**Background**

Toy shops ask for a remote-control humanoid toy robot for children of six and up. It should look as if it walks and dances, talk, and answer a hand held in front of its chest. The child also poses it by hand. It is a cheap product, so cost decides between solutions that work equally well. The maker is a toy moulding firm.

**Goals**

- Glide at 0.2 m/s or more, and turn, on hard, smooth floors and tabletops.
- Walk visibly: each hip swings at least 10° either way, and arms and head move in time.
- Stand with the trunk upright and free of visible shake.
- Follow a hand in front of the chest, and obey the maker's existing 38 kHz infrared handset.
- Let a child raise an arm forward by 130°, lift it sideways by 60°, bend the elbow by 60° and turn the head 35° either way. Poses hold, and forcing a joint breaks nothing.
- Play for one hour on a charge, in equal parts walking, gliding and standing, from a 3.7 V rechargeable battery at 1.6 W on average. Recharge within three hours.

**Constraints**

- At most 300 mm tall, 170 mm wide with the arms down, and 450 g.
- The charging lead exists: 5 V, with a 2.5 x 0.7 mm DC plug.
- Toy safety to EN 71 and EN 62115. The battery is reached only with a tool, and no screw may come loose from its cover. A blocked drive must not overheat.
- 200,000 a year.
- Moulds open in one straight line, without slides.
- Assembly is by hand, with screwdrivers and small presses.

## Design

**What the brief comes down to**

I budget 400 g, or 3.9 N on the floor. The cases that matter are starting without tipping, a blocked drive, a forced arm, and a trunk that must not rattle on long, thin legs.

**1. Both feet stay on the floor**

A robot that lifts a foot must first carry its weight over the other one. Here that is 36 mm sideways, with several powered joints a leg. Rolling feet need one motor each and no balancing. Run in turn they walk, run together they glide, and run against each other they turn the robot.

**2. The legs follow the feet**

Free hips, knees and ankles would fold, so two acetal links in each leg set the angles.

- The thigh link runs from a rod in the pelvis to the shin. Its levers are 7.7 mm at the hip and 9.8 mm at the knee, so 12° of hip gives 12 x 7.7 / 9.8 = 9.4° of knee. The shin then leans only 2.6°.
- The shin link, with levers of 7 and 25 mm, turns the ankle by 9.4 x 7 / 25 = 2.6°. The sole therefore stays level to about half a degree.

At full stride one foot leads the other by about 28 mm.

**3. One rocker moves arms and head**

Three more motors of 16.8 g would bring 400 g to 450 g before their gears. An upright acetal rocker does the work instead. Its lower arms lie in slots in both thighs, which makes the legs swing equally and oppositely, so the trunk cannot fall between them. At 12° of hip it turns 8° and carries the head with it. Its upper pins swing each arm by 15° through a 9 mm crank.

**4. A trunk without shake**

- Both thighs turn on one 5 mm steel axle, held by its head and an E-clip. Each thigh bears on it in both walls, about 18 mm apart over the ends. With 0.2 mm of play the leg tilts 0.2 / 18 = 0.6°. Bearing in the 7.5 mm inner wall alone would give 1.5°.
- A spring in each shin presses on the gear case and keeps the link pins on one side of their holes. It has 0.5 mm wire, seven working coils and about 1 N/mm. Compressed from 12.5 to 9 mm it gives about 3.4 N.
- The pivot holes are offset by 0.09 mm to allow for that take-up.

**5. The foot drive**

- **Motor:** a brushed size-130 motor gives 0.6 mN·m at 9,500 rpm. Motor, rear boss and shaft measure 25 + 2.3 + 9.4 = 36.7 mm, but the foot's waist is about 32 mm wide inside. The motor therefore stands upright and reaches into the shin.
- **Gears:** a crown wheel turns the drive through the right angle. The ratio is 28/8 x 30/8 x 30/8 = 49.2, which gives 193 rpm. An idler leads to each axle, so all wheels drive.
- **Pull:** 0.6 x 49.2 = 30 mN·m, or 20 after losses of a third. On a 12 mm radius that is 1.7 N a foot. Reaching 0.24 m/s in 0.2 s takes 0.4 x 0.24 / 0.2 = 0.5 N for the whole robot. With an assumed grip of 0.6, a foot slips at 1.2 N, before its motor stalls.
- **Teeth:** if one wheel takes the 35 mN·m of the current limit, the idler sees 35 / 7.5 = 4.7 N. With a form factor of 0.3 that is 4.7 / (0.5 x 3.5 x 0.3) = 9 MPa at its root.
- **Materials:** nylon gears always mesh with acetal ones, to limit wear. The 2 mm steel shafts run directly in the greased acetal case. Bosses and pins in the case hold every gear but the motor's pinion in its plane, so the depth to which a shaft is pressed sets no gap.

**6. Arms that slip**

Rigid detents would pass a child's force into thin ears. At neck, shoulder, lift, elbow and wrist I squeeze a rubber ring from 1.5 to 1.2 mm instead. A level arm of about 28 g, with its weight 55 mm out, needs 15 mN·m. I estimate 65 mN·m of hold at the lift joint, still to be tested. It slips at 65 / 102 = 0.6 N on the fingertips.

**7. Shells for straight-opening moulds**

Every limb is two ABS shells parted on a seam, with walls of 1.5 to 1.8 mm, ribs of 1.1 mm and 2.5° of draft on the skins. Trunk, head and shoulders part front and back; legs, pelvis and arms part left and right. No screw head shows from the front. One hand back, one ear cap and one cuff serve both sides.

**8. Sensing, power and leads**

- Two infrared emitters stand either side of a 38 kHz receiver in the chest. A black baffle keeps their light off it. A second receiver, behind the visor, hears the handset.
- The cell holds 3.7 x 0.5 = 1.85 Wh. Electronics draw 0.06 A and each running motor 0.35 A. Standing, walking and gliding take 0.06, 0.41 and 0.76 A, a mean of 0.41 A or 1.5 W before the speaker.
- Each bridge is limited to 0.6 A, and the controller stops a motor that stays there for half a second.
- Each motor's pair of wires crosses from pelvis to thigh 11 mm from the hip axis, where 12° moves it only 2.3 mm. The eye lead goes up through the 6.4 mm bore of the neck.

**Making**

- Shells and trim: injection-moulded ABS. Visible grey trim is sprayed.
- Visor: moulded polycarbonate. Tyres: moulded TPE, stretched over acetal hubs.
- Gears, cases, links, cranks and rocker: moulded acetal, with crown wheels and idlers in nylon.
- Shafts, link rod and hip axle: cold-headed steel. The axle's clip groove is turned.
- Springs are coiled, the cell pad is die-cut, and the three FR4 boards are reflowed.
- Bought: motors, cell, speaker, jack, switch, nine rings, 50 tapping screws, E-clip, and the cover's screw and brass insert.

**Assembly**

1. Press gears and hubs on shafts, fit the tyres, then grease and close each gear case with its shin link.
2. Close the foot round it and put the spring on its peg.
3. Lay thigh, thigh link and foot in the outer shin, then close thigh and shin.
4. Close the head round the rocker, and the pelvis round rod and rocker.
5. Hang the legs on the rod, push the axle through, clip it, and glue on the thigh panels.
6. Build the arms from elbow to hand, close the shoulders on them, and screw the boards into chest and back. Lay the frame in the open back, hook in the arms, plug in all leads but the cell's, and screw on the chest.
7. Plug in the cell and fit its cover.

For service, the cell is behind one screw and the two boards in the trunk behind six.

**Check**

- Glide speed: 0.24 m/s at rated motor speed, against 0.2. The shunt takes 0.35 x 0.33 = 0.12 V of the 3.7 V, and the bridge more, so it isn't shown; to be worked out from the motor's curve, with a lower ratio if it falls short. Near an empty cell, to be tested.
- Turning and hard floors: to be tested.
- Hip swing: the stops allow ±12°, and arms and head then follow by ±15° and ±8°. That the timed feet use at least 10° of it is to be tested.
- Upright trunk without shake: to be tested.
- Hand following, handset and speech: to be tested.
- Posing: arm forward 135° with the crank at its worst end, sideways 68°, elbow 70°, head 36° with the rocker at its worst end. All met.
- Holding a pose and surviving force: to be tested.
- One hour at 1.6 W: 1.85 / 1.6 = 1.16 h on paper; to be tested with the speaker.
- Recharge: 0.5 / 0.25 = 2 h plus the final taper; to be tested.
- Height 270 mm and width 153 mm: met. Mass: 400 g estimated, to be weighed.
- Charging plug: the jack is made for 2.5 x 0.7 mm and rated 12 V against the lead's 5 V, met.
- Battery access by tool: one cross-recess screw holds the cover, met. Its 2.5 mm thread is caught behind a 2.1 mm hole; its hold against a pull is to be tested. The rest of EN 71 and EN 62115: to be tested.
- Blocked drive: limited and timed out; temperature to be tested.
- Straight-opening moulds: shells and trim are drawn along one pull, but freedom from undercuts hasn't been proved; each moulded piece needs a draft check before tools are cut. Hand assembly: the steps above take screwdrivers, small presses and glue, met. Volume of 200,000: the moulded and headed pieces suit it; line rate to be tested.
- Cost: not costed. Fifty hand-driven screws are the main labour.

Trade-offs I accept:

- The gear covers under the sole clear the floor by only 1.9 mm, so rugs are out.
- With the mass centre about 115 mm up and the rear axles 14.5 mm behind the hip, the robot rocks back at about 0.13 g. Starts must be ramped over longer than 0.2 s, which already takes 0.24 / 0.2 = 1.2 m/s², or 0.12 g. This stays open until the controller's ramp is set and tried.
- There are no encoders, so timed moves drift.
- The drives have no seals against hair and dust.
- The hip axle lies under glued panels and is not serviceable.
- The solid fingers, up to 6 mm thick, may show sink marks.

design.py (build123d, millimetres) builds the pieces and their assembly, and ends with product, the parts list, where each made piece names the folder of its shop programs. Its other words: bodies: what moves as one, the first standing still; joins: how the copies of a body hold; joints: a tree, each at 0 in the pose drawn; stops: copies that meet at the end of a range; loops: pins that close a linkage; couples: gears, screws, belts and cables; rolls: how it runs on the floor; springs: their two ends; cables: drawn only; order: each copy with the way it comes from, and how far; show: about six seconds of the product at work; along: threaded on before the wire is fixed; yearly: how many are made in a year; spec: the ratings, loads, sizes and flows of such a product; drives: what moves each axis. Part 1 of 4:

FILE: design.py
"""Gesture-sensing humanoid toy robot: moulded clamshell links, one geared motor in each foot, and a rocker that passes the stride to arms and head.

Most pieces are drawn in the frame of their mould: u (X) across, v (Y) up, w (Z) along the pull, with the seam at w = 0.
Legs, pelvis and arms part left and right (u points backward); torso, head and shoulders part front and back (u points to the robot's left).
"""
import math
from functools import cache
from typing import NamedTuple

from build123d import *


# ---------------------------------------------------------------- shop sizes
WALL, THIN = 1.8, 1.5  # large and small shells
DRAFT, PIN_DRAFT, SEAM_DRAFT = 1.0, 0.5, 2.5
PLAY = 0.25  # on the diameter of moulded pivots
RECESS, TRIM_T, RIM_H, GLUE = 0.25, 1.4, 0.8, 0.08  # a trim piece: its seat, thickness, rim and glue line
SCREW_D, SCREW_L, PILOT_D, CLEAR_D = 2.3, 8, 1.9, 2.6
BOSS_D, WELL_D, TUBE_D, WELL_FLOOR, REGISTER = 5.0, 5.0, 7.6, 2.0, 1.0
RIB, LEAD_IN, FIT = 1.1, 0.4, 0.2  # ribs, the mouths of bores, and the play round link pins and hip axle
PEG_D, PEG_HOLE = 2.4, 2.6  # pegs of the trim
RING_CORD, RING_GAP = 1.5, 1.2  # friction rings, free and squeezed
VESTIGE = 0.55  # notches in pelvis, brow and hand clear the stub of a neighbour's gate
OUTER, INNER, FRONT, BACK = "outer", "inner", "front", "back"
LEFT, RIGHT = 1, -1

# ---------------------------------------------------------------- the pose
STRIDE, HEAD_TURN = 9.3, 10
ARM_POSE = {LEFT: (-14, 2), RIGHT: (10, 13)}
ARM_LIFT = {LEFT: 0, RIGHT: 1.6}

# ---------------------------------------------------------------- legs: (y, z) with the legs plumb
LEG_X, FOOT_X = 30, 31.5
HIP, KNEE, ANKLE = (1.5, 145.5), (-3, 91.3), (15.5, 31)  # the trunk stands over the hip
HIP_RANGE = 12
THIGH_LINK = ((-7.2, 138), (-14.4, 79))  # the rod in the pelvis, and the pin on the shin
SHIN_LINK = ((4.8, 94), (-0.3, 72.5))  # pins on thigh and gear case
LINK_PIN, LINK_EYE, LINK_T, LINK_ROOM, LINK_CORE = 3.4, 6.2, 2.4, 1.4, 1.5
LINK_HUB, LINK_CRANK = (6.6, 11.3), 3.1  # the thigh link's hub reaches out through the thigh's slot, where the rod finds it
ROD_L, ROD_COLLAR = 64, (5.4, 2)  # the steel rod through the pelvis on which both thigh links hang
AXLE_D, AXLE_HEAD, AXLE_SEAT, AXLE_TIP = 5, (6.6, 1.5), 6, 1.4  # the steel axle through pelvis and thighs; head and clip lie under the thighs' panels
CLIP_GROOVE, CLIP_D, CLIP_T = 3.2, 7, 0.6  # E-clip to DIN 6799
HIP_COLLAR, PIVOT_D = 13, 6
# A light spring in each shin, from a shelf to the gear case, presses with 3.4 N (1.5 to 5 over the stride). It keeps both links pushing and every pin on one side of its hole,
# so the trunk stands without play, and it leaves the legs free to follow the feet. Each hole stands off by that play, so that the trunk stands plumb.
# Hips, knees, ankles, link pins and the rocker's foot and lower pins are greased with silicone grease.
SPRING_AT, SPRING_LEAN, SPRING_L, SPRING_PEG = (-12.2, 56.5), 40, 9, 3.5
SPRING_D, SPRING_WIRE, SPRING_FREE, SPRING_COILS = 4.8, 0.5, 12.5, 7
TAKE_UP, PRESSED = 0.09, {HIP: 230, KNEE: 258, ANKLE: 125}  # and the way in which each pivot's pin is pressed
# rows: height, front, back, depth of the outer half, depth of the inner half, fullness
THIGH = [(152.6, -2.5, 6, 2.2, 2.6, 0.64), (151.3, -6.8, 10.3, 4.4, 5.4, 0.66), (148, -10.8, 14, 6.7, 8.1, 0.67), (141, -14.4, 16.6, 9.8, 11.3, 0.68), (131, -16.8, 17, 12.7, 13.7, 0.7),
         (121, -18, 15.2, 14.7, 15.1, 0.73), (110, -18.8, 12.6, 16, 15.4, 0.76), (100, -20, 11, 16.4, 15.7, 0.8), (95, -20.8, 10.8, 16.3, 15.8, 0.82), (90.6, -18.8, 10.6, 14.8, 14.4, 0.82)]
TONGUE, TONGUE_W = [(-16.5, 96), (-16.5, 84.6), (-11, 84.6), (-8.5, 86.7), (0, 86.7), (2, 84.3), (9.4, 84.3), (9.4, 96)], 8
THIGH_SCREWS = [(5.5, 120), (3, 107.5)]
THIGH_FLAT, PELVIS_SWEEP = 11, 23.6
THIGH_PANEL = [(-7, 150.6), (10.5, 150.6), (11.5, 146), (4, 115.6, 2), (-6, 115.6, 2), (-8, 146)]
THIGH_PANEL_FACE = [(150.6, 10), (133, 14.7), (115.6, 17.5)]  # height, stand-off
THIGH_PANEL_DIMPLE = (2, 144.5)
THIGH_PANEL_PEGS = [(2, 137), (-1.5, 123)]
SHIN = [(34.8, -13.6, 22, 18, 15.5, 0.72), (38, -14.8, 24, 19.8, 17.2, 0.72), (46, -15.6, 25.5, 20.5, 17.9, 0.7), (56, -16.4, 24.6, 20.2, 17.9, 0.7), (68, -17.8, 21.8, 18.7, 17.2, 0.74),
        (78, -19.4, 15.5, 16.8, 16.5, 0.79), (86.4, -21, 13.4, 15.6, 15.8, 0.82)]
KNEE_EAR_D, KNEE_EAR_W = 19, 17.4
ANKLE_EAR_D, ANKLE_EAR_W, ANKLE_HUB_W = 20, {OUTER: 23.4, INNER: 21}, {OUTER: 16.3, INNER: 14.2}
SHIN_SCREWS, SHIN_REACH = [(-10.3, 46.7), (-4.3, 82), (20, 46.7)], LINK_ROOM + REGISTER  # their tubes end beside the links
SHIN_PANEL = [(6.2, 73), (-7.6, 40, 1.5), (0.6, 37, 2), (8, 44, 4), (15, 45.5, 1.5), (14.5, 51), (11, 64, 10)]
SHIN_PANEL_RIBS, SHIN_BEVEL = [(9.6, 47.4 + 2.4 * k) for k in range(3)], 1.4
SHIN_PANEL_W, SHIN_PANEL_PEGS = 18, [(1, 44), (7, 56)]
INSTEP = [(36, -20.4, 6, 10.6, 0.6), (38, -20.1, 6, 10.3, 0.6), (40.5, -19.2, 5, 9.2, 0.6), (43, -17.6, 3, 7, 0.6), (45.2, -14.6, 0, 3.2, 0.6)]
THROAT = [(30, -18.3, 6, 8.6, 0.6), (35, -18.1, 6, 8.5, 0.6), (37.2, -17.2, 6, 7.7, 0.6)]  # the foot's neck, set back inside the instep so that the shin goes on from the side
# rows along the foot: y, bottom, top, half width, fullness
FOOT = [(-49.4, 6.6, 15, 3, 0.66), (-48.6, 4, 19.8, 8.4, 0.67), (-45.8, 2, 24.4, 14, 0.71), (-40.5, 1, 29.2, 18.3, 0.75), (-31, 1, 33.6, 21.2, 0.77), (-24, 1, 34.4, 21.3, 0.77), (-17, 1, 33.8, 20.4, 0.77),
        (-6, 1, 33, 18.6, 0.8), (4, 1, 32.6, 17.8, 0.85), (16, 1, 32.6, 19, 0.86), (26, 1, 31, 20.4, 0.82), (32, 1, 27, 20.7, 0.78), (37.5, 1, 21.5, 19.5, 0.76), (41.2, 2, 15, 16.2, 0.75), (42.7, 4.4, 11.5, 10, 0.74)]
FOOT_CREST, SOLE_Z, BUMPER_CREST = 9.3, 4, -30
# rows: height, front, back, half width, fullness
BUMPER = [(2.6, -48.8, 2, 20.6, 0.62), (5.6, -51.5, 5, 23.3, 0.62), (8.6, -52.9, 6, 24.5, 0.62), (13.5, -52.4, 2, 23.9, 0.62), (18.2, -51.3, -4, 22.9, 0.62), (20.2, -49, -9, 21.5, 0.62), (21.6, -44, -14, 17.8, 0.62)]
HEEL, HEEL_H = [(19, -2), (22, 10, 20), (29, 21, 12), (50, 27), (50, -2)], 0.6  # the raised bumper round the heel
FOOT_SCREWS = [(-46, 13), (-14.5, 30.1), (35, 16.2)]

# ---------------------------------------------------------------- foot drive: w from the leg's seam, outward
AXLES = [(-27.5, 12), (16, 12)]
WHEEL_D, HUB_D, WHEEL_W, TYRE_RIBS = 24, 19, (-0.6, 11.8), 36
WINDOW_L, HUB_GRIP = 21, 6
TYRE_D, TYRE_BORE = 23.3, 18.4  # as moulded: its hub stretches the tyre to the wheel's diameter
MODULE, SHIFT, BACKLASH = 0.5, 0.35, 0.09
PINION_Z, CROWN_Z, SECOND_Z, IDLER_Z, AXLE_Z = 8, 28, 30, 26, 30  # 49.2 : 1
REAR_IDLER_RISE, CROWN_LEAN, MOTOR_LEAN = 6.5, 27, 13  # degrees
GEAR_W, SECOND_W, CROWN_W = (-6.8, -3.3), (-2.9, -1.1), (3.0, 4.3)  # planes of the gears
SHAFT_D, SHAFT_L, SHAFT_W, IDLER_POST = 2, 26, -11, 3
CASE_WALL, CASE_W, CASE_REACH, END_PLAY = 1.3, {OUTER: 12.5, INNER: 7.6}, 3, 0.15
SHAFT_POINT, SHAFT_PLAIN, PINION_AT = 0.4, 4.2, (5, 10.4)  # a shaft is knurled between two plain ends of that length
MOTOR_D, MOTOR_FLAT, MOTOR_L, MOTOR_SHAFT, MOTOR_AT = 20.1, 15.1, 25, 9.4, 14.5  # 130 motor; its face from the crown wheel's axis
MOTOR_NOSE, MOTOR_TAIL, MOTOR_TABS = (6.15, 1.7), (10, 2.3), 3.5  # diameter and length of its bearing bosses, its tabs off the middle

# ---------------------------------------------------------------- pelvis: (y, z)
PELVIS = [(-20.8, 153.2), (-17.9, 134.8, 14), (-15.4, 129.8, 1), (-11, 126.6, 1.5), (4, 124.3, 16), (16, 130.6, 14), (20.4, 142, 20), (21, 153.2)]
PELVIS_SEAT = {4: (1, 2.6), 5: (-3, 2.6), 6: (-1.2, 0.8)}  # these corners are drawn in at its sides, but the rocker needs the room
PELVIS_W, PELVIS_LIP, PELVIS_NECK, PELVIS_HOOK = 17.2, 18.6, 9, 11.5  # neck and hook
PELVIS_EAR = (8.4, 1.8, 22.5)  # height, thickness and reach of the forks that the lowest screws of the torso clamp
PELVIS_SCREWS = [(-14.4, 149), (16.5, 149.4)]
APRON = [(7, 138.2), (12.1, 143.2), (12.1, 155)]  # left half, as (x, z)
APRON_FACE = [(155, 22.6), (138, 20.1)]
WIRE_HOLE, WIRE_HOLE_D = (9.6, 137.8), 5.7  # a motor's plug passes it

# ---------------------------------------------------------------- torso: (x, z)
# rows: height, half width, depth in front, depth behind, fullness
CHEST = [(158, 22.5, 24.3, 19, 0.6), (165, 26.3, 26.3, 21.8, 0.6), (171, 29.4, 28.2, 23.6, 0.6), (180, 33.2, 30.8, 25, 0.6), (190, 35.6, 31.4, 25, 0.62), (201, 35, 29.2, 24.5, 0.66),
         (211, 33, 24.2, 21, 0.72), (217, 30.5, 17.5, 15.5, 0.76), (220, 27.5, 10.5, 9.5, 0.8), (221, 23, 5, 4.5, 0.8)]
WAIST = [(153.7, 25.6, 22, 20, 0.6), (162, 25.4, 22, 20, 0.6), (172, 25.8, 22.4, 20, 0.6)]
BELT = [(153.5, 26.9, 23.5, 22, 0.62), (156.5, 27.3, 24.2, 22.4, 0.62), (161.5, 26.9, 23.6, 21.6, 0.62)]
BELT_BEVEL = [(156.4, 24.2), (161.5, 9)]  # its upper edge falls toward the front: height, depth
CHEST_HEM = {FRONT: [(5, 160.3, 6), (10, 165, 2), (24, 166), (45, 168.5), (45, 230)], BACK: [(24, 166), (45, 168.5), (45, 230)]}  # left half
TORSO_FLOOR, NECK_SEAT = 153.5, 218
BAND = [(0, 175.6, 25), (16.5, 179.6, 12), (27.9, 170.6, 3), (33.3, 185, 3), (20, 196.2, 5), (11, 191.2, 12), (0, 190.2, 30)]  # left half
BAND_W, BAND_END, BAND_PEGS = 24, 13, [(-22, 186), (22, 186)]
NAVEL = [(0, 162.5, 3), (7.5, 176.5)]  # left half
PORT_Z, PORT_PITCH, PORT_D = 184.3, 10.2, 8.4
PORTS = [(k * PORT_PITCH, PORT_Z) for k in (-1, 0, 1)]
BUTTON_Z, BUTTON_D, JACK_Z, JACK_D = 201.4, 12, 170, 4.4
JACK_H, JACK_BASE, JACK_BORE, JACK_PIN = 8.2, (6, 4.5), (2.8, 7), 0.65  # the jack takes a 2.5 x 0.7 DC plug
WAIST_SCREW = (19, 160.6)
TORSO_SCREWS = [(way * x, z) for x, z in ((10.5, 205.5), (27.4, 187), WAIST_SCREW) for way in (-1, 1)]
PACK, PACK_W = (23.2, 172.2, 216.5), 30.4  # half width, bottom, top and depth of the battery box
BAY, BAY_FLOOR, COVER_SCREW = (20.6, 180.5, 211.5), 22.3, (0, 176.8)  # 3.7 longer than the cell, for its leads
CAPTIVE_D, CAPTIVE_L, CAPTIVE_NECK, INSERT_D, INSERT_L = 2.5, 6, (1.8, 2.5), 3.5, 4  # the cover's M2.5 screw and its brass insert
CELL, CELL_PAD = (37.5, 30, 5.3), (28, 20, 4, 3)  # a 503035 pack with its protection board; the pad with its corner radius
SPEAKER_Z, SPEAKER_D, SPEAKER_W = 177.5, 28, (12.5, 17.5)
BOARD_T = 1.6
MAIN_BOARD, MAIN_BOARD_W = [(15, 165), (22, 173), (22, 201.4)], 11.8  # left half
MAIN_SCREWS, MAIN_RESTS = [(-16.4, 182.5), (18.6, 198)], [(15.8, 180.5), (-2, 199.2)]
PLUGS = {"cell": (-17.8, 194.5), "eyes": (9.6, 198.6), "sensors": (15, 190), "speaker": (-19, 175.4), "left motor": (9.5, 168), "right motor": (-9.5, 168)}  # on the main board
SENSOR_BOARD, SENSOR_BOARD_W = [(7, 165.5), (16, 170.5), (16, 198.5), (6.5, 200), (6.5, 206)], 18.2  # left half
SENSOR_PLUG, EYE_PLUG = (9.6, 194), (0, 252)
SENSOR_SCREWS, BAFFLE_T = [(-12.5, 194.5), (-12.5, 174.5), (12.5, 174.5)], 1.75
RECEIVER, RECEIVER_LENS, RECEIVER_ROOM = (7.8, 5, 5), 1, 0.55  # an IRM-H6xxT over its pads, body and lens; the lens stands off its middle
SWITCH_H, BUTTON_FLANGE, BUTTON_TRAVEL, BUTTON_PLAY = 4.3, 1.25, 0.25, 0.35
CELL_WINDOW = [(-BAY[0], 187.5), (-13.5, 187.5), (-6.5, 193.5), (-6.5, 200.8), (-BAY[0], 200.8)]  # in the floor of the bay, where a finger reaches the cell's socket

# ---------------------------------------------------------------- rocker
ROCKER_Z, ROCKER_TOE, ROCKER_PIN, ROCKER_LOW, ROCKER_HIGH = 132, 4.4, 3.4, 22, 19  # the pins on its lower and upper arms, and their reach
ROCKER_FOOT, ROCKER_JOURNAL, ROCKER_BEAM = (126.8, 129.4), 5.2, (3.2, 5.6)  # thickness and half depth of the beam that carries the lower pins
ROCKER_NOTCH = (3, 3.6)  # half height and depth of the notch in which it turns round the hip axle
NECK_D, NECK_FLANGE, NECK_BORE, NECK_LUG, NECK_RANGE = 11, 14.6, 6.4, 2.6, 45

# ---------------------------------------------------------------- head: (x, z)
HEAD_Z, HEAD_R, JAW_R, CHIN_Z = 246.6, 22, 37, 219.4
BROW, BROW_T, BROW_R = (233.6, 254.5), 0.9, 60
VISOR_Z, VISOR_T, VISOR_END, VISOR_SLANT = (237.8, 249.2), 1.2, 10, 8  # its ends stand that far ahead of the seam, and slant by degrees
EAR_Z, EAR_D, EAR_X, EAR_CAP_D = 241.3, 16.6, 26.8, 11.4
FOREHEAD = [(-9.5, 252), (9.5, 252), (12.5, 263), (8, 272), (-8, 272), (-12.5, 263)]
CROWN = [(0, -17.6), (6.3, -14.5, 2), (9.3, -4, 10), (9.3, 6, 10), (6, 14, 3)]  # left half, as (x, y)
JAW = [(-6.4, 219), (6.4, 219), (11.9, 236), (-11.9, 236)]
CHIN = [(220, -10, 10, 12, 0.62), (222, -11.8, 11.8, 14.2, 0.62), (226, -14.6, 14.6, 17, 0.62), (230, -16.6, 16.6, 19, 0.62), (235.4, -18.2, 18.2, 20.6, 0.62)]
HEAD_SCREWS = [(-10, 231.8), (10, 231.8), (0, 259)]
EYE_COLUMNS, EYE_ROWS = (-13.4, -8.9, -4.4, 4.4, 8.9, 13.4), (239.5, 242.8, 246.1)
EYE_BOARD, EYE_BOARD_W = [(16, 235), (16, 250), (11, 255.8)], 7.5  # left half
EYE_SCREWS, MASK_EAR, REMOTE_Z = [(-8.4, 252.2), (8.4, 252.2)], 1.2, 240

# ---------------------------------------------------------------- arms: from the lift pivot, v up the arm
ARM_AT, ARM_TILT, SHOULDER_FACE = (43.8, 211.3), 15, -14.3
SHOULDER_RANGE, LIFT_RANGE, ELBOW_RANGE, WRIST_RANGE = (-150, 45), 68.6, 70, 90
# rows outward: station, bottom, top, half depth, fullness
SHOULDER = [(-13.9, -12.3, 12.4, 12.8, 0.66), (-9, -12.3, 13.2, 14, 0.68), (-1, -12.3, 14.1, 14.8, 0.68), (5, -11.6, 14, 14.7, 0.68), (9, -9.3, 12.6, 13.4, 0.68), (11.4, -6, 9, 10.8, 0.68), (12.3, -3, 5, 7.5, 0.68)]
SHOULDER_PANEL = [(-9.2, 20), (-9.2, -1.4, 3), (-5.8, -5, 4), (2.8, -5, 4), (5.4, -0.4, 4), (5.6, 20)]
SHOULDER_PANEL_W, SHOULDER_PEGS, SHOULDER_SCREW = 11, [(-3, 7.5), (-6.3, -0.6)], (-8.6, 9.2)
DISC_R, DISC_W = 10.6, 6
CRANK_D, CRANK_FLANGE, CRANK_LEVER, CRANK_FORK = 7, 10.4, 9, (-27, -24.6)
CRANK_LUG, CRANK_SWING = (2, 10.5), 17  # half width and height of the lug that stops it, and where
UPPER_ARM = [(-33, -10, 10, 9.4, 0.66), (-24, -12, 12, 10.9, 0.66), (-15.6, -12.4, 12.4, 11.7, 0.66), (-13.8, -11, 11, 10.4, 0.66)]
UPPER_ARM_CREST = [(-23.5, -11.8, -9, 1.2, 0.6), (-19.5, -12.8, -9, 3.2, 0.6), (-15.6, -13.1, -9, 5, 0.6)]  # the V on its front
ELBOW, ELBOW_D, ELBOW_W, ELBOW_TONGUE = (0, -33), 15, 10.6, 4.5
UPPER_ARM_SCREW = (4, -22.2)
FOREARM = [(-60.4, -11.3, 11.3, 10.9, 0.58), (-53, -10.7, 10.7, 10.1, 0.6), (-43, -11, 11, 10.4, 0.64), (-31, -10.6, 10.6, 10, 0.66)]
FOREARM_BUMP = [(-59.4, -1, 1, 10, 0.56), (-57.5, -3.6, 3.6, 12.2, 0.56), (-52, -5, 5, 13.3, 0.56), (-46.5, -3.6, 3.6, 12.2, 0.56), (-44, -1, 1, 9.4, 0.56)]
FOREARM_SCREW = (3, -53.4)
CUFF_D, CUFF_V, CUFF_EDGE, CUFF_BORE = 24, (-68.2, -60.6), 2.6, 19.4
WRIST_D, WRIST_FLANGE, WRIST_LUG = 7, 9.8, 4.4
HAND_TOP, HAND_U, HAND_SCREW = -68.5, 10.2, (0, -79)
HAND_SEAT, PALM_RIM, PALM_GATE = 4.3, -5.4, -81
HAND_EDGE = [(-68.5, -6.2), (-71.4, -8.4, 2), (-75.8, -8, 2), (-76.6, -2, 4), (-80, 2, 6), (-84.5, 4)]  # of its sides, from wrist to knuckles: v, w
# finger and thumb joints: v, w, half thickness
FINGER = [(-83.7, 7.6, 3.1), (-90.5, 6.3, 2.9), (-94, 3.7, 2.4), (-96, 1.3, 1.9)]
FINGERTIP = [(-98.3, 0.7, 2.4), (-99, -4.8, 2.5), (-99.7, -9.2, 2.4), (-100.4, -13.2, 2.1)]
FINGER_PITCH, FINGER_HINGE, HINGE_D = 4.9, (-95.9, 0.4), 5
THUMB, THUMB_U, THUMB_W = [(-76.6, 5.6, 3.1), (-79, 5.7, 3.2), (-85.8, 6.5, 3.2)], -6.9, 5.8
THUMB_TIP = [(-83.6, 6.4, 2.3), (-86.2, 6.1, 2.6), (-88.8, 4.4, 2.6), (-91.5, 1.2, 1.9)]


# ================================================================ plane geometry
def turned(point, about, angle):
    a, du, dv = math.radians(angle), point[0] - about[0], point[1] - about[1]
    return about[0] + du * math.cos(a) - dv * math.sin(a), about[1] + du * math.sin(a) + dv * math.cos(a)


def toward(point, distance, angle):
    return turned((point[0] + distance, point[1]), point, angle)


def bearing(a, b):
    return math.degrees(math.atan2(b[1] - a[1], b[0] - a[0]))


def meeting(a, ra, b, rb, side):
    """The point ra from a and rb from b, to the left (1) or right (-1) of the line from a to b."""
    d = math.dist(a, b)
    return toward(a, ra, bearing(a, b) + side * math.degrees(math.acos((ra * ra + d * d - rb * rb) / (2 * ra * d))))


def rectangle(u0, u1, v0, v1, radius=0):
    return [(u0, v0, radius), (u1, v0, radius), (u1, v1, radius), (u0, v1, radius)]


def symmetric(half):
    return [*half, *[(-p[0], *p[1:]) for p in reversed(half) if p[0]]]


def outline(corners, grow=0.0):
    """A polygon of (u, v) or (u, v, radius), moved outward by grow."""
    points = [Vector(c[0], c[1]) for c in corners]
    hand = math.copysign(1, sum(a.cross(b).Z for a, b in zip(points, points[1:] + points[:1])))
    ends, edges = [], []
    for k, corner in enumerate(corners):
        before, after = (points[k] - points[k - 1]).normalized(), (points[(k + 1) % len(points)] - points[k]).normalized()
        bend = math.atan2(before.cross(after).Z, before.dot(after))
        out = (before - after).normalized() * math.copysign(1, bend)
        point = points[k] + out * (hand * grow / math.cos(bend / 2))
        if len(corner) > 2 and corner[2]:
            radius = max(corner[2] + grow * math.copysign(1, bend * hand), 0.15)
            run = radius * math.tan(abs(bend) / 2)
            ends.append((point - before * run, point - (before - after).normalized() * (radius / math.cos(bend / 2) - radius), point + after * run))
        else:
            ends.append((point,))
    for this, following in zip(ends, ends[1:] + ends[:1]):
        edges += [Edge.make_three_point_arc(*this)] if len(this) == 3 else []
        edges.append(Edge.make_line(this[-1], following[0]))
    return Wire(edges)


# ================================================================ drafted features
def prism(corners, w0, w1, grow=0.0, draft=DRAFT):
    """The outline at w0, narrowing toward w1 by the draft; a negative draft widens it."""
    taper = abs(w1 - w0) * math.tan(math.radians(draft))
    return Solid.make_loft([Pos(Z=w0) * outline(corners, grow), Pos(Z=w1) * outline(corners, grow - taper)], ruled=True)


def post(at, d, w0, w1, draft=PIN_DRAFT, edge=0.0):
    """A round boss, pin or hole of diameter d at w0, narrowing toward w1, where its edge may be broken."""
    r1, way = d / 2 - abs(w1 - w0) * math.tan(math.radians(draft)), math.copysign(1, w1 - w0)
    return spun([(0, w0), (d / 2, w0), *([(r1, w1 - way * edge), (r1 - edge, w1)] if edge else [(r1, w1)]), (0, w1)], at)


def funnel(at, d, w0, w1, edge=LEAD_IN, draft=PIN_DRAFT):
    """A hole with a lead-in at its mouth w0, narrowing to diameter d at w1."""
    r, way = d / 2 + lean(abs(w1 - w0), draft), math.copysign(1, w1 - w0)
    return spun([(0, w0 - way * 0.1), (r + edge + 0.1, w0 - way * 0.1), (r, w0 + way * edge), (d / 2, w1), (0, w1)], at)


def spun(profile, at=(0, 0)):
    """A profile of (radius, w) turned about the pull."""
    return Solid.revolve(Face(Plane.XZ * outline(profile)), 360, Axis.Z).moved(Pos(*at))


def roller(profile, plane):
    """A profile of (radius, distance) turned about the normal of a plane."""
    return plane * spun(profile)


def upright(profile, u=0):
    """A profile of (radius, v) turned about an upright axis in the seam."""
    return roller(profile, Plane((u, 0, 0), (0, 0, -1), (0, 1, 0)))


def across(profile, v=0):
    """A profile of (radius, u) turned about a level axis in the seam."""
    return roller(profile, Plane((0, v, 0), (0, 0, -1), (1, 0, 0)))


def rod(d, start, end):
    return [(0, start), (d / 2, start), (d / 2, end), (0, end)]


def bar(profile, u0=-60, u1=60):
    """A side profile of (v, w), carried across."""
    return Solid.extrude(Face(Plane.YZ.offset(u0) * outline(profile)), (u1 - u0, 0, 0))


def below(w=0.0):
    return Solid.make_box(600, 800, 100, Plane((-300, -400, w - 100)))


# ================================================================ sculpted skins
def evenly(rows, count):
    """Rows at even steps, on curves that pass through the given ones and never overshoot them."""
    steps = [math.hypot(b[0] - a[0], max(abs(q - p) for p, q in zip(a[1:4], b[1:4]))) for a, b in zip(rows, rows[1:])]
    rates = [[(q - p) / h for p, q in zip(a, b)] for a, b, h in zip(rows, rows[1:], steps)]
    slopes = [rates[0], *([2 * p * q / (p + q) if p * q > 0 else 0 for p, q in zip(a, b)] for a, b in zip(rates, rates[1:])), rates[-1]]
    out = []
    for i in range(count):
        s, k = i * sum(steps) / (count - 1), 0
        while k < len(steps) - 1 and s > steps[k]:
            s, k = s - steps[k], k + 1
        t, h = s / steps[k], steps[k]
        out.append([(1 + 2 * t) * (1 - t) ** 2 * a + t * (1 - t) ** 2 * h * p + t * t * (3 - 2 * t) * b + t * t * (t - 1) * h * q for a, b, p, q in zip(rows[k], rows[k + 1], slopes[k], slopes[k + 1])])
    return out


def skin(rows, grow=0.0, along="v", open_ends=(False, False), crest=None, base=0.0):
    """Half of a smooth body over the seam, lofted through rows of (station, from, to, depth, fullness) and moved out by grow.
    Its sides and ends lean in by the seam's draft. An open end runs 1 past the body's, for the room inside a shell."""
    rows, wires, slant = evenly(rows, min(2 * len(rows) + 2, 24)), [], math.tan(math.radians(SEAM_DRAFT))
    first, last = rows[0][0], rows[-1][0]
    for k, (s, a0, a1, depth, full) in enumerate(rows):
        near, far = rows[max(k - 1, 0)], rows[min(k + 1, len(rows) - 1)]
        slopes = [(far[i] - near[i]) / (far[0] - near[0]) for i in (1, 2, 3)]
        fades = [max(0, 1 - abs(s - end) / min(12, (last - first) / 2)) ** 2 for end in (first, last)]
        shift = (-1 if open_ends[0] else -grow) * fades[0] + (1 if open_ends[1] else grow) * fades[1]
        g0, g1, gw = (grow * min(math.hypot(1, m), 1.5) + way * m * shift * (abs(m) < 1 or (1 / abs(m)) ** 2) for m, way in zip(slopes, (-1, 1, 1))) if grow else (0, 0, 0)
        middle = (a0 + a1) / 2 if crest is None else crest
        a0, a1, depth = min(a0 - g0, middle - 0.3 * (middle - a0)), max(a1 + g1, middle + 0.3 * (a1 - middle)), max(depth + gw, 0.3 * depth)
        shear, rise = slant * (1 - 2 * (s - first) / (last - first)), base + full * (depth - base)
        inset = min(slant * rise, 0.4 * (1 - full) * min(a1 - middle, middle - a0) + 0.05)
        poles = [(a0, base), (a0 + inset, rise), (middle + full * (a0 - middle), depth), (middle, depth), (middle + full * (a1 - middle), depth), (a1 - inset, rise), (a1, base)]
        poles = [(a, s + shift + shear * w, w) if along == "v" else (s + shift + shear * w, a, w) for a, w in poles]
        arch = Edge.make_bspline(poles, [0, 0, 0, 0, 1, 1, 1, 2, 2, 2, 2], 3) if crest else Edge.make_bspline(poles[:3] + poles[4:], [0, 0, 0, 0, 1, 1, 2, 2, 2, 2], 3)
        wires.append(Wire([arch, Edge.make_line(poles[-1], poles[0])]))
    return Solid.make_loft(wires)


def room(rows, wall=WALL, **options):
    return skin(rows, -wall, base=-0.5, **options)


def limb_rows(rows, half):
    return [(v, u0, u1, outer if half == OUTER else inner, full) for v, u0, u1, outer, inner, full in rows]


def trunk_rows(rows, half):
    return [(v, -width, width, front if half == FRONT else back, full) for v, width, front, back, full in rows]


def height(solid, at):
    """How far the solid's top lies over the seam at a point."""
    return max(point.Z for point, _ in solid.find_intersection_points(Axis((*at, 0), (0, 0, 1))))


# ================================================================ mouldings
class Moulding(NamedTuple):
    form: Part  # what the cavity gives
    hollow: Part  # what the core takes out of it
    spigots: tuple = ()  # what reaches across the parting
    land: Part = None  # the core's side of the parting, where that isn't the seam


@cache
def shot(moulding):
    with BuildPart() as piece:
        add(moulding.form)
        add(moulding.hollow, mode=Mode.SUBTRACT)
        if moulding.spigots:
            add(list(moulding.spigots))
    return piece.part


def moulded(moulding, *mirrors):
    piece = shot(moulding)
    for plane in mirrors:
        piece = mirror(piece, about=plane)
    return piece


def boss(at, d=BOSS_D, start=-1.0):
    return post(at, d, start, 36, -PIN_DRAFT)


def web(at, angle, length=9, start=0.6, wide=RIB):
    """A rib that ties a boss to the wall beside it."""
    return prism([turned((at[0] + u, at[1] + v), at, angle) for u, v in ((0, -wide / 2), (length, -wide / 2), (length, wide / 2), (0, wide / 2))], start, 36, draft=-PIN_DRAFT)


def pilot(at, depth, reach=REGISTER):
    return post(at, PILOT_D, -reach - 0.5, min(depth, 14 - reach))


def spigot(at, reach=REGISTER, start=0.3):
    """The end of a screw's boss, which registers in the tube of the other half."""
    return post(at, BOSS_D + lean(start + reach, PIN_DRAFT), start, -reach, edge=0.3).cut(pilot(at, start + 1, reach))


def well(at, reach=REGISTER):
    return post(at, WELL_D, reach + WELL_FLOOR, 45, -PIN_DRAFT)


def socket(at, reach=REGISTER):
    """The register and the screw's hole at the end of a tube."""
    r, top = BOSS_D / 2 + 0.08, reach + WELL_FLOOR + 0.5
    return spun([(0, reach - 3.5), (r + lean(3.5), reach - 3.5), (r, reach), (CLEAR_D / 2 + lean(2.5), reach), (CLEAR_D / 2, top), (0, top)], at)


def lean(depth, draft=DRAFT):
    return depth * math.tan(math.radians(draft))


def trim(rows, corners, level, pegs, floor=0.0, **options):
    """A panel that lies in a seat of a skin, on pegs; its outline is true at that level, and where the skin is steep it ends bluntly at the floor."""
    under = skin(rows, GLUE - RECESS, base=-0.5, **options)
    with BuildPart() as form:
        add(skin(rows, TRIM_T - RECESS, **options))
        add(prism(corners, floor or -1, 34, grow=lean(level - floor) - 0.1), mode=Mode.INTERSECT)
    with BuildPart() as hollow:
        add(under)
        add([post(at, PEG_D + 0.05, height(under, at) + 3, height(under, at) - 2.4, edge=0.3) for at in pegs], mode=Mode.SUBTRACT)
    return Moulding(form.part, hollow.part, land=below(floor).fuse(under))


def trim_rim(rows, corners, level, width, **options):
    return prism(corners, -1, 34, grow=width + lean(level)).intersect(skin(rows, RIM_H, **options))


def trim_seat(rows, corners, level, floor=-1.0, **options):
    return prism(corners, floor - 0.15, 40, grow=0.3 - lean(level - floor, PIN_DRAFT), draft=-PIN_DRAFT).cut(skin(rows, -RECESS, base=-1.5, **options))


def ear_dish(at, d, w):
    """The ring that is sunk in the face of a joint's boss."""
    return spun([(0.2 * d, w + 1), (0.2 * d, w - 0.15), (0.22 * d, w - 0.6), (0.28 * d, w - 0.6), (0.31 * d, w + 0.01), (0.31 * d, w + 1)], at)


# ================================================================ thigh
def hole_for(pivot, way=1):
    """The middle of the hole in which a pivot's pin bears."""
    return toward(pivot, -way * TAKE_UP, PRESSED[pivot])


def link_seat(at, half):
    return boss(at, LINK_PIN + (1.4 if half == OUTER else 2.4), LINK_ROOM)


def link_pin(at, cored=True):
    pin = post(at, LINK_PIN + 0.03, LINK_ROOM + 0.5, -LINK_ROOM - 2.5, edge=LEAD_IN / 2 if cored else LEAD_IN)
    return pin.cut(link_core(at, LINK_ROOM + 1)) if cored else pin


def link_core(at, depth):
    return post(at, LINK_CORE, -LINK_ROOM - 3, depth)


def link_bore(at, depth):
    return funnel(at, LINK_PIN + 0.1, LINK_ROOM, depth)


def arc_slot(at, about, swing, d, deep):
    """The room that a pin of diameter d sweeps in a swing to either side, with play across it."""
    swing -= math.degrees(FIT / math.dist(at, about))
    arc = Wire([Edge.make_three_point_arc(*[turned(at, about, k * swing) for k in (-1, 0, 1)])])
    return Solid.make_loft([Pos(Z=w) * arc.offset_2d(d / 2 + FIT - lean(w, PIN_DRAFT)) for w in (-0.5, deep)], ruled=True)


@cache
def thigh(half):
    rows = limb_rows(THIGH[::-1], half)
    inside, ear_d, ear_w = room(rows), KNEE_EAR_D + 0.8, TONGUE_W
    hip, seat = hole_for(HIP, -1), CLIP_D / 2 + 0.3
    inner_end, outer_end = (1.5, AXLE_SEAT) if half == OUTER else (5, LEG_X - PELVIS_W - PLAY)  # of the axle's bearing
    with BuildPart() as form:
        add(skin(rows))
        add(prism(TONGUE, 0, TONGUE_W))
        add(post(KNEE, ear_d, ear_w, 30, -DRAFT), mode=Mode.SUBTRACT)
        if half == OUTER:
            add(Pos(*HIP) * prism(rectangle(-seat, seat, -seat, 15, seat - 0.1), outer_end, 20, draft=-DRAFT), mode=Mode.SUBTRACT)
        else:
            add(post(HIP, 2 * PELVIS_SWEEP, THIGH_FLAT, 30, -20), mode=Mode.SUBTRACT)
            add(post(HIP, HIP_COLLAR, 0, outer_end))
            add(spun([(4, outer_end + 1), (4.1, outer_end - 4), (5.2, outer_end - 4), (5.3, outer_end + 1)], HIP).intersect(prism(rectangle(-20, 20, HIP[1] + 1.5, 160), 0, 20, draft=-DRAFT)), mode=Mode.SUBTRACT)  # cores the collar
            add([well(at) for at in THIGH_SCREWS], mode=Mode.SUBTRACT)
        add(funnel(hip, AXLE_D + FIT - 0.02, outer_end, outer_end - LEAD_IN - 0.1), mode=Mode.SUBTRACT)
    with BuildPart() as hollow:
        add(inside)
        add(prism(rectangle(TONGUE[0][0] + 1, TONGUE[-1][0] - 1.4, 80, 97), -0.5, TONGUE_W - WALL))
        add(post(KNEE, ear_d + 2 * WALL, ear_w - WALL, 30, -DRAFT), mode=Mode.SUBTRACT)
        add([link_seat(SHIN_LINK[0], half), boss(HIP, AXLE_D + (5.2 if half == OUTER else 3.4), inner_end)], mode=Mode.SUBTRACT)
        add(prism(rectangle(-30, -7, 112, 113.2), LINK_ROOM + 0.2, 30, draft=-PIN_DRAFT), mode=Mode.SUBTRACT)  # keeps the link in its plane
        add(post(hole_for(KNEE), PIVOT_D + PLAY, -1, ear_w + 1, 0))
        if half == OUTER:
            add([f for at in THIGH_SCREWS for f in (boss(at), web(at, 0))], mode=Mode.SUBTRACT)
            add([pilot(at, height(inside, at) - 0.5) for at in THIGH_SCREWS])
            add([link_core(SHIN_LINK[0], ear_w - WALL), *[post(at, PEG_HOLE, 0, 20, 0) for at in THIGH_PANEL_PEGS]])
        else:
            add(post(HIP, 2 * (PELVIS_SWEEP + WALL), THIGH_FLAT - WALL, 30, -20), mode=Mode.SUBTRACT)
            add([f for at in THIGH_SCREWS for f in (boss(at, TUBE_D), web(at, -10, start=0.1))], mode=Mode.SUBTRACT)
            add([*[socket(at) for at in THIGH_SCREWS], link_bore(SHIN_LINK[0], ear_w - WALL)])
            add(arc_slot(toward(THIGH_LINK[0], -TAKE_UP, bearing(*THIGH_LINK)), HIP, HIP_RANGE, LINK_HUB[0], 14))  # its ends stop the hip; the front one opens beside the pelvis
            add(Pos(HIP[0], ROCKER_Z) * prism(rectangle(-ROCKER_TOE / 2 - 0.15, ROCKER_TOE / 2 + 0.15, -3.3, 3.1, 0.8), 5, 14, grow=lean(6, PIN_DRAFT), draft=PIN_DRAFT))
            add(post(WIRE_HOLE, WIRE_HOLE_D + 1.1, -0.5, 14))
        add(funnel(hip, AXLE_D + FIT, inner_end, outer_end))
    return Moulding(form.part, hollow.part, (*[spigot(at) for at in THIGH_SCREWS], link_pin(SHIN_LINK[0])) if half == OUTER else ())


@cache
def thigh_panel():
    (top, w_top), (middle, w_middle), (bottom, w_bottom) = THIGH_PANEL_FACE
    body = skin(limb_rows(THIGH[::-1], OUTER), GLUE, base=-0.5)
    face = lambda grow: bar([(top + 1, 0), (top + 1, w_top - 0.3 + grow), (middle, w_middle + grow, 120), (bottom - 1, w_bottom + 0.15 + grow), (bottom - 1, 0)])
    dimple = w_top + (w_middle - w_top) * (top - THIGH_PANEL_DIMPLE[1]) / (top - middle)
    with BuildPart() as form:
        add(prism(THIGH_PANEL, 0, 20, grow=0.4, draft=3).intersect(face(-0.2)))
        add(prism(THIGH_PANEL, 1, 20, grow=-0.9, draft=3).intersect(face(0.3)))  # the field inside its border
        add(Solid.make_sphere(6, Plane((THIGH_PANEL_DIMPLE[0], THIGH_PANEL_DIMPLE[1] + 1.4, dimple + 5.6))), mode=Mode.SUBTRACT)
        add([prism(rectangle(-5, 4, v - 0.75, v + 0.75, 0.3), 12.5, w_middle + 0.95 - 0.22 * (v - middle), draft=5) for v in (middle - 2, middle + 0.4, middle + 2.8)])
    with BuildPart() as hollow:
        add(bar([(top + 2, -1), (top + 2, 5), (top - 1.1, 5), (top - 1.3, w_top - THIN + 0.1), (middle, w_middle - 2, 120), (bottom - 2, w_bottom - 1.7), (bottom - 2, -1)]))
        add([post(at, PEG_D + 2, 20, 2) for at in THIGH_PANEL_PEGS], mode=Mode.SUBTRACT)
        add(body)
        add([post(at, PEG_D, 30, height(body, at) - 2.6, 0, 0.3) for at in THIGH_PANEL_PEGS], mode=Mode.SUBTRACT)
    return Moulding(form.part, hollow.part)

# ================================================================ shin
@cache
def shin(half):
    rows, top, bottom = limb_rows(SHIN, half), SHIN[-1][0], SHIN[0][0]
    inside, ankle_w, hub_w = room(rows, open_ends=(True, False)), ANKLE_EAR_W[half], ANKLE_HUB_W[half] + 0.25
    pin, (_, front, *_), nest = THIGH_LINK[1], SHIN[-1], SPRING_D / 2 + 0.6
    at_spring = Pos(*SPRING_AT) * Rot(0, 0, SPRING_LEAN)
    with BuildPart() as form:
        add([skin(rows), skin(INSTEP)])
        add(prism([(front - 3, top - SHIN_BEVEL - 3), (front + SHIN_BEVEL + 1, top + 1), (front - 3, top + 1)], -0.5, 14, draft=-5), mode=Mode.SUBTRACT)
        if half == OUTER:
            add(trim_rim(rows, SHIN_PANEL, SHIN_PANEL_W, 1.7))
            add(trim_seat(rows, SHIN_PANEL, SHIN_PANEL_W), mode=Mode.SUBTRACT)
        add(post(KNEE, KNEE_EAR_D + 0.3, 0, KNEE_EAR_W, DRAFT, 1.2))
        add(post(ANKLE, ANKLE_EAR_D + 1.1, 0, ankle_w, 1.7, 1.2))
        add([ear_dish(KNEE, KNEE_EAR_D, KNEE_EAR_W), ear_dish(ANKLE, ANKLE_EAR_D, ankle_w)], mode=Mode.SUBTRACT)
        if half == INNER:
            add([well(at, SHIN_REACH) for at in SHIN_SCREWS], mode=Mode.SUBTRACT)
    with BuildPart() as hollow:
        add(inside)
        add([post(KNEE, KNEE_EAR_D - 2.2, -0.5, KNEE_EAR_W - WALL, 2), prism(rectangle(KNEE[0] - 6.6, KNEE[0] + 6.6, top - 4, top + 2), -0.5, SHIN[-1][3] - WALL - 0.2), post(ANKLE, ANKLE_EAR_D - 2, -0.5, ankle_w - WALL, 2)])
        add(prism(rectangle(TONGUE[0][0] - 1.9, TONGUE[-1][0] + 1.9, top - 3, top + 20), -0.5, TONGUE_W + 0.3))
        add([prism(rectangle(0, 32, bottom - 20, bottom + 0.6), -0.5, hub_w), prism(rectangle(-16, 2, bottom - 20, bottom + 1), -0.5, INSTEP[0][3] + 1)])
        add(room(INSTEP, THIN, open_ends=(True, False)))
        add([post(KNEE, PIVOT_D - 0.05, TONGUE_W - WALL - 1, 30, -DRAFT), post(ANKLE, PIVOT_D - 0.05, hub_w - WALL - 1.2, 30, -DRAFT), link_seat(pin, half)], mode=Mode.SUBTRACT)
        add([post(KNEE, PIVOT_D - 2.4, 0, KNEE_EAR_W - WALL, DRAFT), post(ANKLE, PIVOT_D - 2.3, 0, ankle_w - WALL, DRAFT)])
        add(at_spring * prism([(-1.4, 9), (-1.4, -nest - RIB), (1.6, -nest - RIB), (1.6, -nest), (0, -nest), (0, 9)], 0, 25, draft=-PIN_DRAFT), mode=Mode.SUBTRACT)  # the spring's shelf
        ties = [web(at, angle, start=LINK_ROOM + 0.1) for at, angle in zip([*SHIN_SCREWS[::2], pin], (180, 0, 190))]
        if half == OUTER:
            add([*[boss(at) for at in SHIN_SCREWS], *ties], mode=Mode.SUBTRACT)
            add([*[pilot(at, height(inside, at) - 0.5, SHIN_REACH) for at in SHIN_SCREWS], link_core(pin, height(inside, pin) - 1), *[post(at, PEG_HOLE, 12, 25, 0) for at in SHIN_PANEL_PEGS]])
        else:
            add([*[boss(at, TUBE_D, LINK_ROOM) for at in SHIN_SCREWS], *ties], mode=Mode.SUBTRACT)
            add([*[socket(at, SHIN_REACH) for at in SHIN_SCREWS], link_bore(pin, height(inside, pin) - 1)])
    return Moulding(form.part, hollow.part, (*[spigot(at, SHIN_REACH) for at in SHIN_SCREWS], link_pin(pin)) if half == OUTER else ())


@cache
def shin_panel():
    panel = trim(limb_rows(SHIN, OUTER), SHIN_PANEL, SHIN_PANEL_W, SHIN_PANEL_PEGS)
    with BuildPart() as form:
        add(panel.form)
        add([prism(rectangle(u - 2.2, u + 2.2, v - 0.6, v + 0.6, 0.3), w - 1, w + 0.7, draft=5) for u, v in SHIN_PANEL_RIBS for w in [height(panel.form, (u, v))]])
    return panel._replace(form=form.part)


def make_shin_link():
    """A flat acetal link with an eye at each end."""
    length = math.dist(*SHIN_LINK)
    with BuildPart() as part:
        with BuildSketch(Plane.XY.offset(-LINK_T / 2)):
            Rectangle(length, 3.6, align=(Align.MIN, Align.CENTER))
            with Locations((-TAKE_UP, 0), (length + TAKE_UP, 0)):
                Circle(LINK_EYE / 2)
                Circle((LINK_PIN + FIT) / 2, mode=Mode.SUBTRACT)
        extrude(amount=LINK_T)
    return part.part


def make_right_thigh_link():
    """Cranked where it passes the knee, with a long hub for the rod."""
    length, wide, (hub_d, hub_l) = math.dist(*THIGH_LINK), 2.3, LINK_HUB
    hub, r = (-TAKE_UP, 0), hub_d / 2
    with BuildPart() as part:
        with BuildSketch(Plane.XY.offset(-LINK_T / 2)):
            Polygon((0, -wide), (length - 3.6, LINK_CRANK - wide), (length, -1), (length, wide), (length - 5, LINK_CRANK + wide), (0, wide), align=None)
            with Locations((length + TAKE_UP, 0)):
                Circle(LINK_EYE / 2)
                Circle((LINK_PIN + FIT) / 2, mode=Mode.SUBTRACT)
        extrude(amount=LINK_T)
        add(spun([(0, -LINK_T / 2), (r, -LINK_T / 2), (r, LINK_T / 2), (r - 0.1, hub_l - 0.3), (r - 0.4, hub_l), (0, hub_l)], hub))
        add(funnel(hub, LINK_PIN + FIT - 0.02, hub_l, -LINK_T), mode=Mode.SUBTRACT)
    return part.part


def make_left_thigh_link():
    with BuildPart() as part:
        add(make_right_thigh_link())
        mirror(about=Plane.XY, mode=Mode.REPLACE)
    return part.part


# ================================================================ foot drive
def centres(z1, z2):
    return MODULE * (z1 + z2) / 2


IDLERS = [toward(AXLES[0], centres(AXLE_Z, IDLER_Z), 0), toward(AXLES[1], centres(AXLE_Z, IDLER_Z), 180 - REAR_IDLER_RISE)]
SECOND = meeting(IDLERS[0], centres(PINION_Z, IDLER_Z), IDLERS[1], centres(PINION_Z, IDLER_Z), 1)
CROWN_AT = toward(SECOND, centres(PINION_Z, SECOND_Z), 90 - CROWN_LEAN)
SHAFTS = [*AXLES, SECOND, CROWN_AT]
MOTOR_PLANE = Plane((*toward(CROWN_AT, MOTOR_AT, 90 - MOTOR_LEAN), 0), (0, 0, 1), (*toward((0, 0), -1, 90 - MOTOR_LEAN), 0))
CASE_SCREWS = [(-24, 27.7), toward(CROWN_AT, MOTOR_AT + MOTOR_L + 6.2, 90 - MOTOR_LEAN)]
RATIO = CROWN_Z / PINION_Z * SECOND_Z / PINION_Z * AXLE_Z / PINION_Z


def teeth(count, shift):
    """An involute gear's outline, 20 degrees, with a tooth on +X."""
    pitch, alpha = MODULE * count / 2, math.radians(20)
    base, tip, root = pitch * math.cos(alpha), pitch + MODULE * (1 + shift - 0.12 * (count < 12)), pitch - MODULE * (1.25 - shift)
    half = (MODULE * (math.pi / 2 + 2 * shift * math.tan(alpha)) - BACKLASH) / (2 * pitch) + math.tan(alpha) - alpha
    angle = lambda r: math.degrees(half - math.tan(math.acos(min(base / r, 1))) + math.acos(min(base / r, 1)))
    radii, edges = (root, (max(base, root) + tip) / 2, tip), []
    for k in range(count):
        at = lambda r, side, tooth=k: toward((0, 0), r, 360 * tooth / count + side * angle(r))
        edges += [Edge.make_three_point_arc(*[at(r, -1) for r in radii]), Edge.make_line(at(tip, -1), at(tip, 1)),
                  Edge.make_three_point_arc(*[at(r, 1) for r in radii[::-1]]), Edge.make_line(at(root, 1), at(root, -1, k + 1))]
    return Face(Wire(edges))


def wheel_of(count, shift, w0, w1):
    return Solid.extrude(Pos(Z=w0) * teeth(count, shift), (0, 0, w1 - w0))


def shaft_bore(mouth, end):
    """A bore that grips a shaft's knurl."""
    return funnel((0, 0), SHAFT_D - 0.05, mouth, end, 0.25, 0)


def make_motor_pinion():
    """It is pressed on until its floor meets the end of the motor's shaft."""
    with BuildPart() as part:
        add(wheel_of(PINION_Z, SHIFT, *PINION_AT))
        add(funnel((0, 0), SHAFT_D - 0.05, PINION_AT[0], MOTOR_SHAFT, 0.2, 0), mode=Mode.SUBTRACT)
    return part.part


def make_crown_wheel():
    pitch, face = MODULE * CROWN_Z / 2, MODULE * (PINION_Z / 2 + SHIFT - 0.8)
    with BuildPart() as part:
        add(post((0, 0), 2 * (pitch + 0.95), *CROWN_W, 0))
        add(wheel_of(PINION_Z, SHIFT, SECOND_W[0], CROWN_W[0]))
        tooth = Solid.make_loft([Plane.YZ.offset(r) * outline([(-root, CROWN_W[0] + 0.1), (-tip, face), (tip, face), (root, CROWN_W[0] + 0.1)])
                                 for r, root, tip in ((pitch - 0.2, 0.46, 0.13), (pitch + 0.85, 0.66, 0.08))], ruled=True)
        with PolarLocations(0, CROWN_Z):
            add(tooth)
        add(shaft_bore(SECOND_W[0], 20), mode=Mode.SUBTRACT)
    return part.part


def make_second_gear():
    with BuildPart() as part:
        add(wheel_of(SECOND_Z, -SHIFT, *SECOND_W))
        add(wheel_of(PINION_Z, SHIFT, GEAR_W[0], SECOND_W[0]))
        add(shaft_bore(GEAR_W[0], 20), mode=Mode.SUBTRACT)
    return part.part


def gear_dish(root_d):
    """Cores a gear out between hub and rim."""
    return spun([(2.6, GEAR_W[1]), (2.7, GEAR_W[0] + 1.6), (root_d / 2 - 1.3, GEAR_W[0] + 1.6), (root_d / 2 - 1.2, GEAR_W[1])])


def make_idler():
    with BuildPart() as part:
        add(wheel_of(IDLER_Z, -SHIFT, *GEAR_W))
        add([gear_dish(MODULE * (IDLER_Z - 3)), post((0, 0), IDLER_POST + PLAY, -20, 20, 0)], mode=Mode.SUBTRACT)
    return part.part


def make_axle_gear():
    """It is pressed on until its hub meets the wheel's."""
    with BuildPart() as part:
        add([wheel_of(AXLE_Z, SHIFT, *GEAR_W), post((0, 0), 4.8, GEAR_W[1], WHEEL_W[0])])
        add([gear_dish(MODULE * (AXLE_Z - 2)), shaft_bore(WHEEL_W[0], -20)], mode=Mode.SUBTRACT)
    return part.part


def make_wheel_hub():
    (w0, w1), r = WHEEL_W, HUB_D / 2
    with BuildPart() as part:
        add(spun([(0, w0), (r + 1.2, w0), (r + 1.15, w0 + 1.2), (r + 0.25, w0 + 1.2), (r, w1 - 0.4), (r - 0.4, w1), (r - 1.3, w1), (r - 1.5, w0 + THIN), (2.6, w0 + THIN), (2.4, w1), (0, w1)]))
        add([shaft_bore(w0 + HUB_GRIP, -20), funnel((0, 0), SHAFT_D + 0.45, w1, w0 + HUB_GRIP, 0.3, DRAFT)], mode=Mode.SUBTRACT)
    return part.part


def make_tyre():
    w0, w1 = WHEEL_W[0] + 1.2, WHEEL_W[1]
    with BuildPart() as part:
        with BuildSketch(Plane.XY.offset(w0)):
            Circle(TYRE_D / 2)
            Circle(TYRE_BORE / 2, mode=Mode.SUBTRACT)
            with PolarLocations(TYRE_D / 2 + 0.1, TYRE_RIBS, 180 / TYRE_RIBS):
                Circle(0.5, mode=Mode.SUBTRACT)
        extrude(amount=w1 - w0)
    return part.part


def make_shaft():
    with BuildPart() as part:
        Cylinder(SHAFT_D / 2, SHAFT_L, align=(Align.CENTER, Align.CENTER, Align.MIN))
        chamfer(part.edges().filter_by(GeomType.CIRCLE), SHAFT_POINT)
    return part.part


def motor_can(grow, z0, z1, draft=0.0):
    """The can of a 130 motor about +Z, its flats toward Y."""
    with BuildPart() as can:
        with Locations((0, 0, z0 - 1)):
            Cylinder(MOTOR_D / 2 + grow, z1 - z0 + 2, align=(Align.CENTER, Align.CENTER, Align.MIN), rotation=(0, 0, 180))
        add(Plane.YZ * prism(rectangle(-MOTOR_FLAT / 2 - grow, MOTOR_FLAT / 2 + grow, z0, z1), -12, 12, lean(16, draft), draft), mode=Mode.INTERSECT)
    return can.part


def make_motor():
    with BuildPart() as part:
        add([motor_can(0, -MOTOR_L, 0), post((0, 0), MOTOR_TAIL[0], -MOTOR_L - MOTOR_TAIL[1], -MOTOR_L, 0), post((0, 0), MOTOR_NOSE[0], 0, MOTOR_NOSE[1], 0)])
        with Locations([(side * MOTOR_TABS, -MOTOR_FLAT / 2, 2 - MOTOR_L) for side in (1, -1)]):
            Box(1.6, 3, 0.3)
        add(post((0, 0), SHAFT_D + 0.06, -MOTOR_L, 2, 0), mode=Mode.SUBTRACT)
    return part.part


def make_motor_shaft():
    with BuildPart() as part:
        add(post((0, 0), SHAFT_D, -MOTOR_L + 0.1, MOTOR_SHAFT, 0, 0.1))
    return part.part


def along_motor(u0, u1, v0, v1):
    """A rectangle across and along the motor, from its face toward its rear."""
    face = toward(CROWN_AT, MOTOR_AT, 90 - MOTOR_LEAN)
    return [turned((face[0] + u, face[1] + v), face, -MOTOR_LEAN) for u, v, _ in rectangle(u0, u1, v0, v1)]


def shaft_bearing(at, mouth, plain, end):
    """A bore through the case, with a funnel at its mouth and room for the knurl as far as the shaft's plain end."""
    r, wide = SHAFT_D / 2 + 0.07, SHAFT_D / 2 + 0.25
    if plain - mouth < 1:
        return funnel(at, 2 * r, mouth, end + 0.5, 0.7 if mouth > WHEEL_W[1] else 0.3)
    edge = 1 if mouth > CROWN_W[1] else 0.3
    return spun([(0, mouth - 0.1), (wide + edge + 0.2, mouth - 0.1), (wide + 0.1, mouth + edge), (wide, plain - 0.3), (r + 0.03, plain), (r, end + 0.5), (0, end + 0.5)], at)


SPRING_SEAT = Pos(*toward(SPRING_AT, SPRING_L, SPRING_LEAN)) * Rot(0, 0, SPRING_LEAN + 180)  # on the gear case, X along the spring
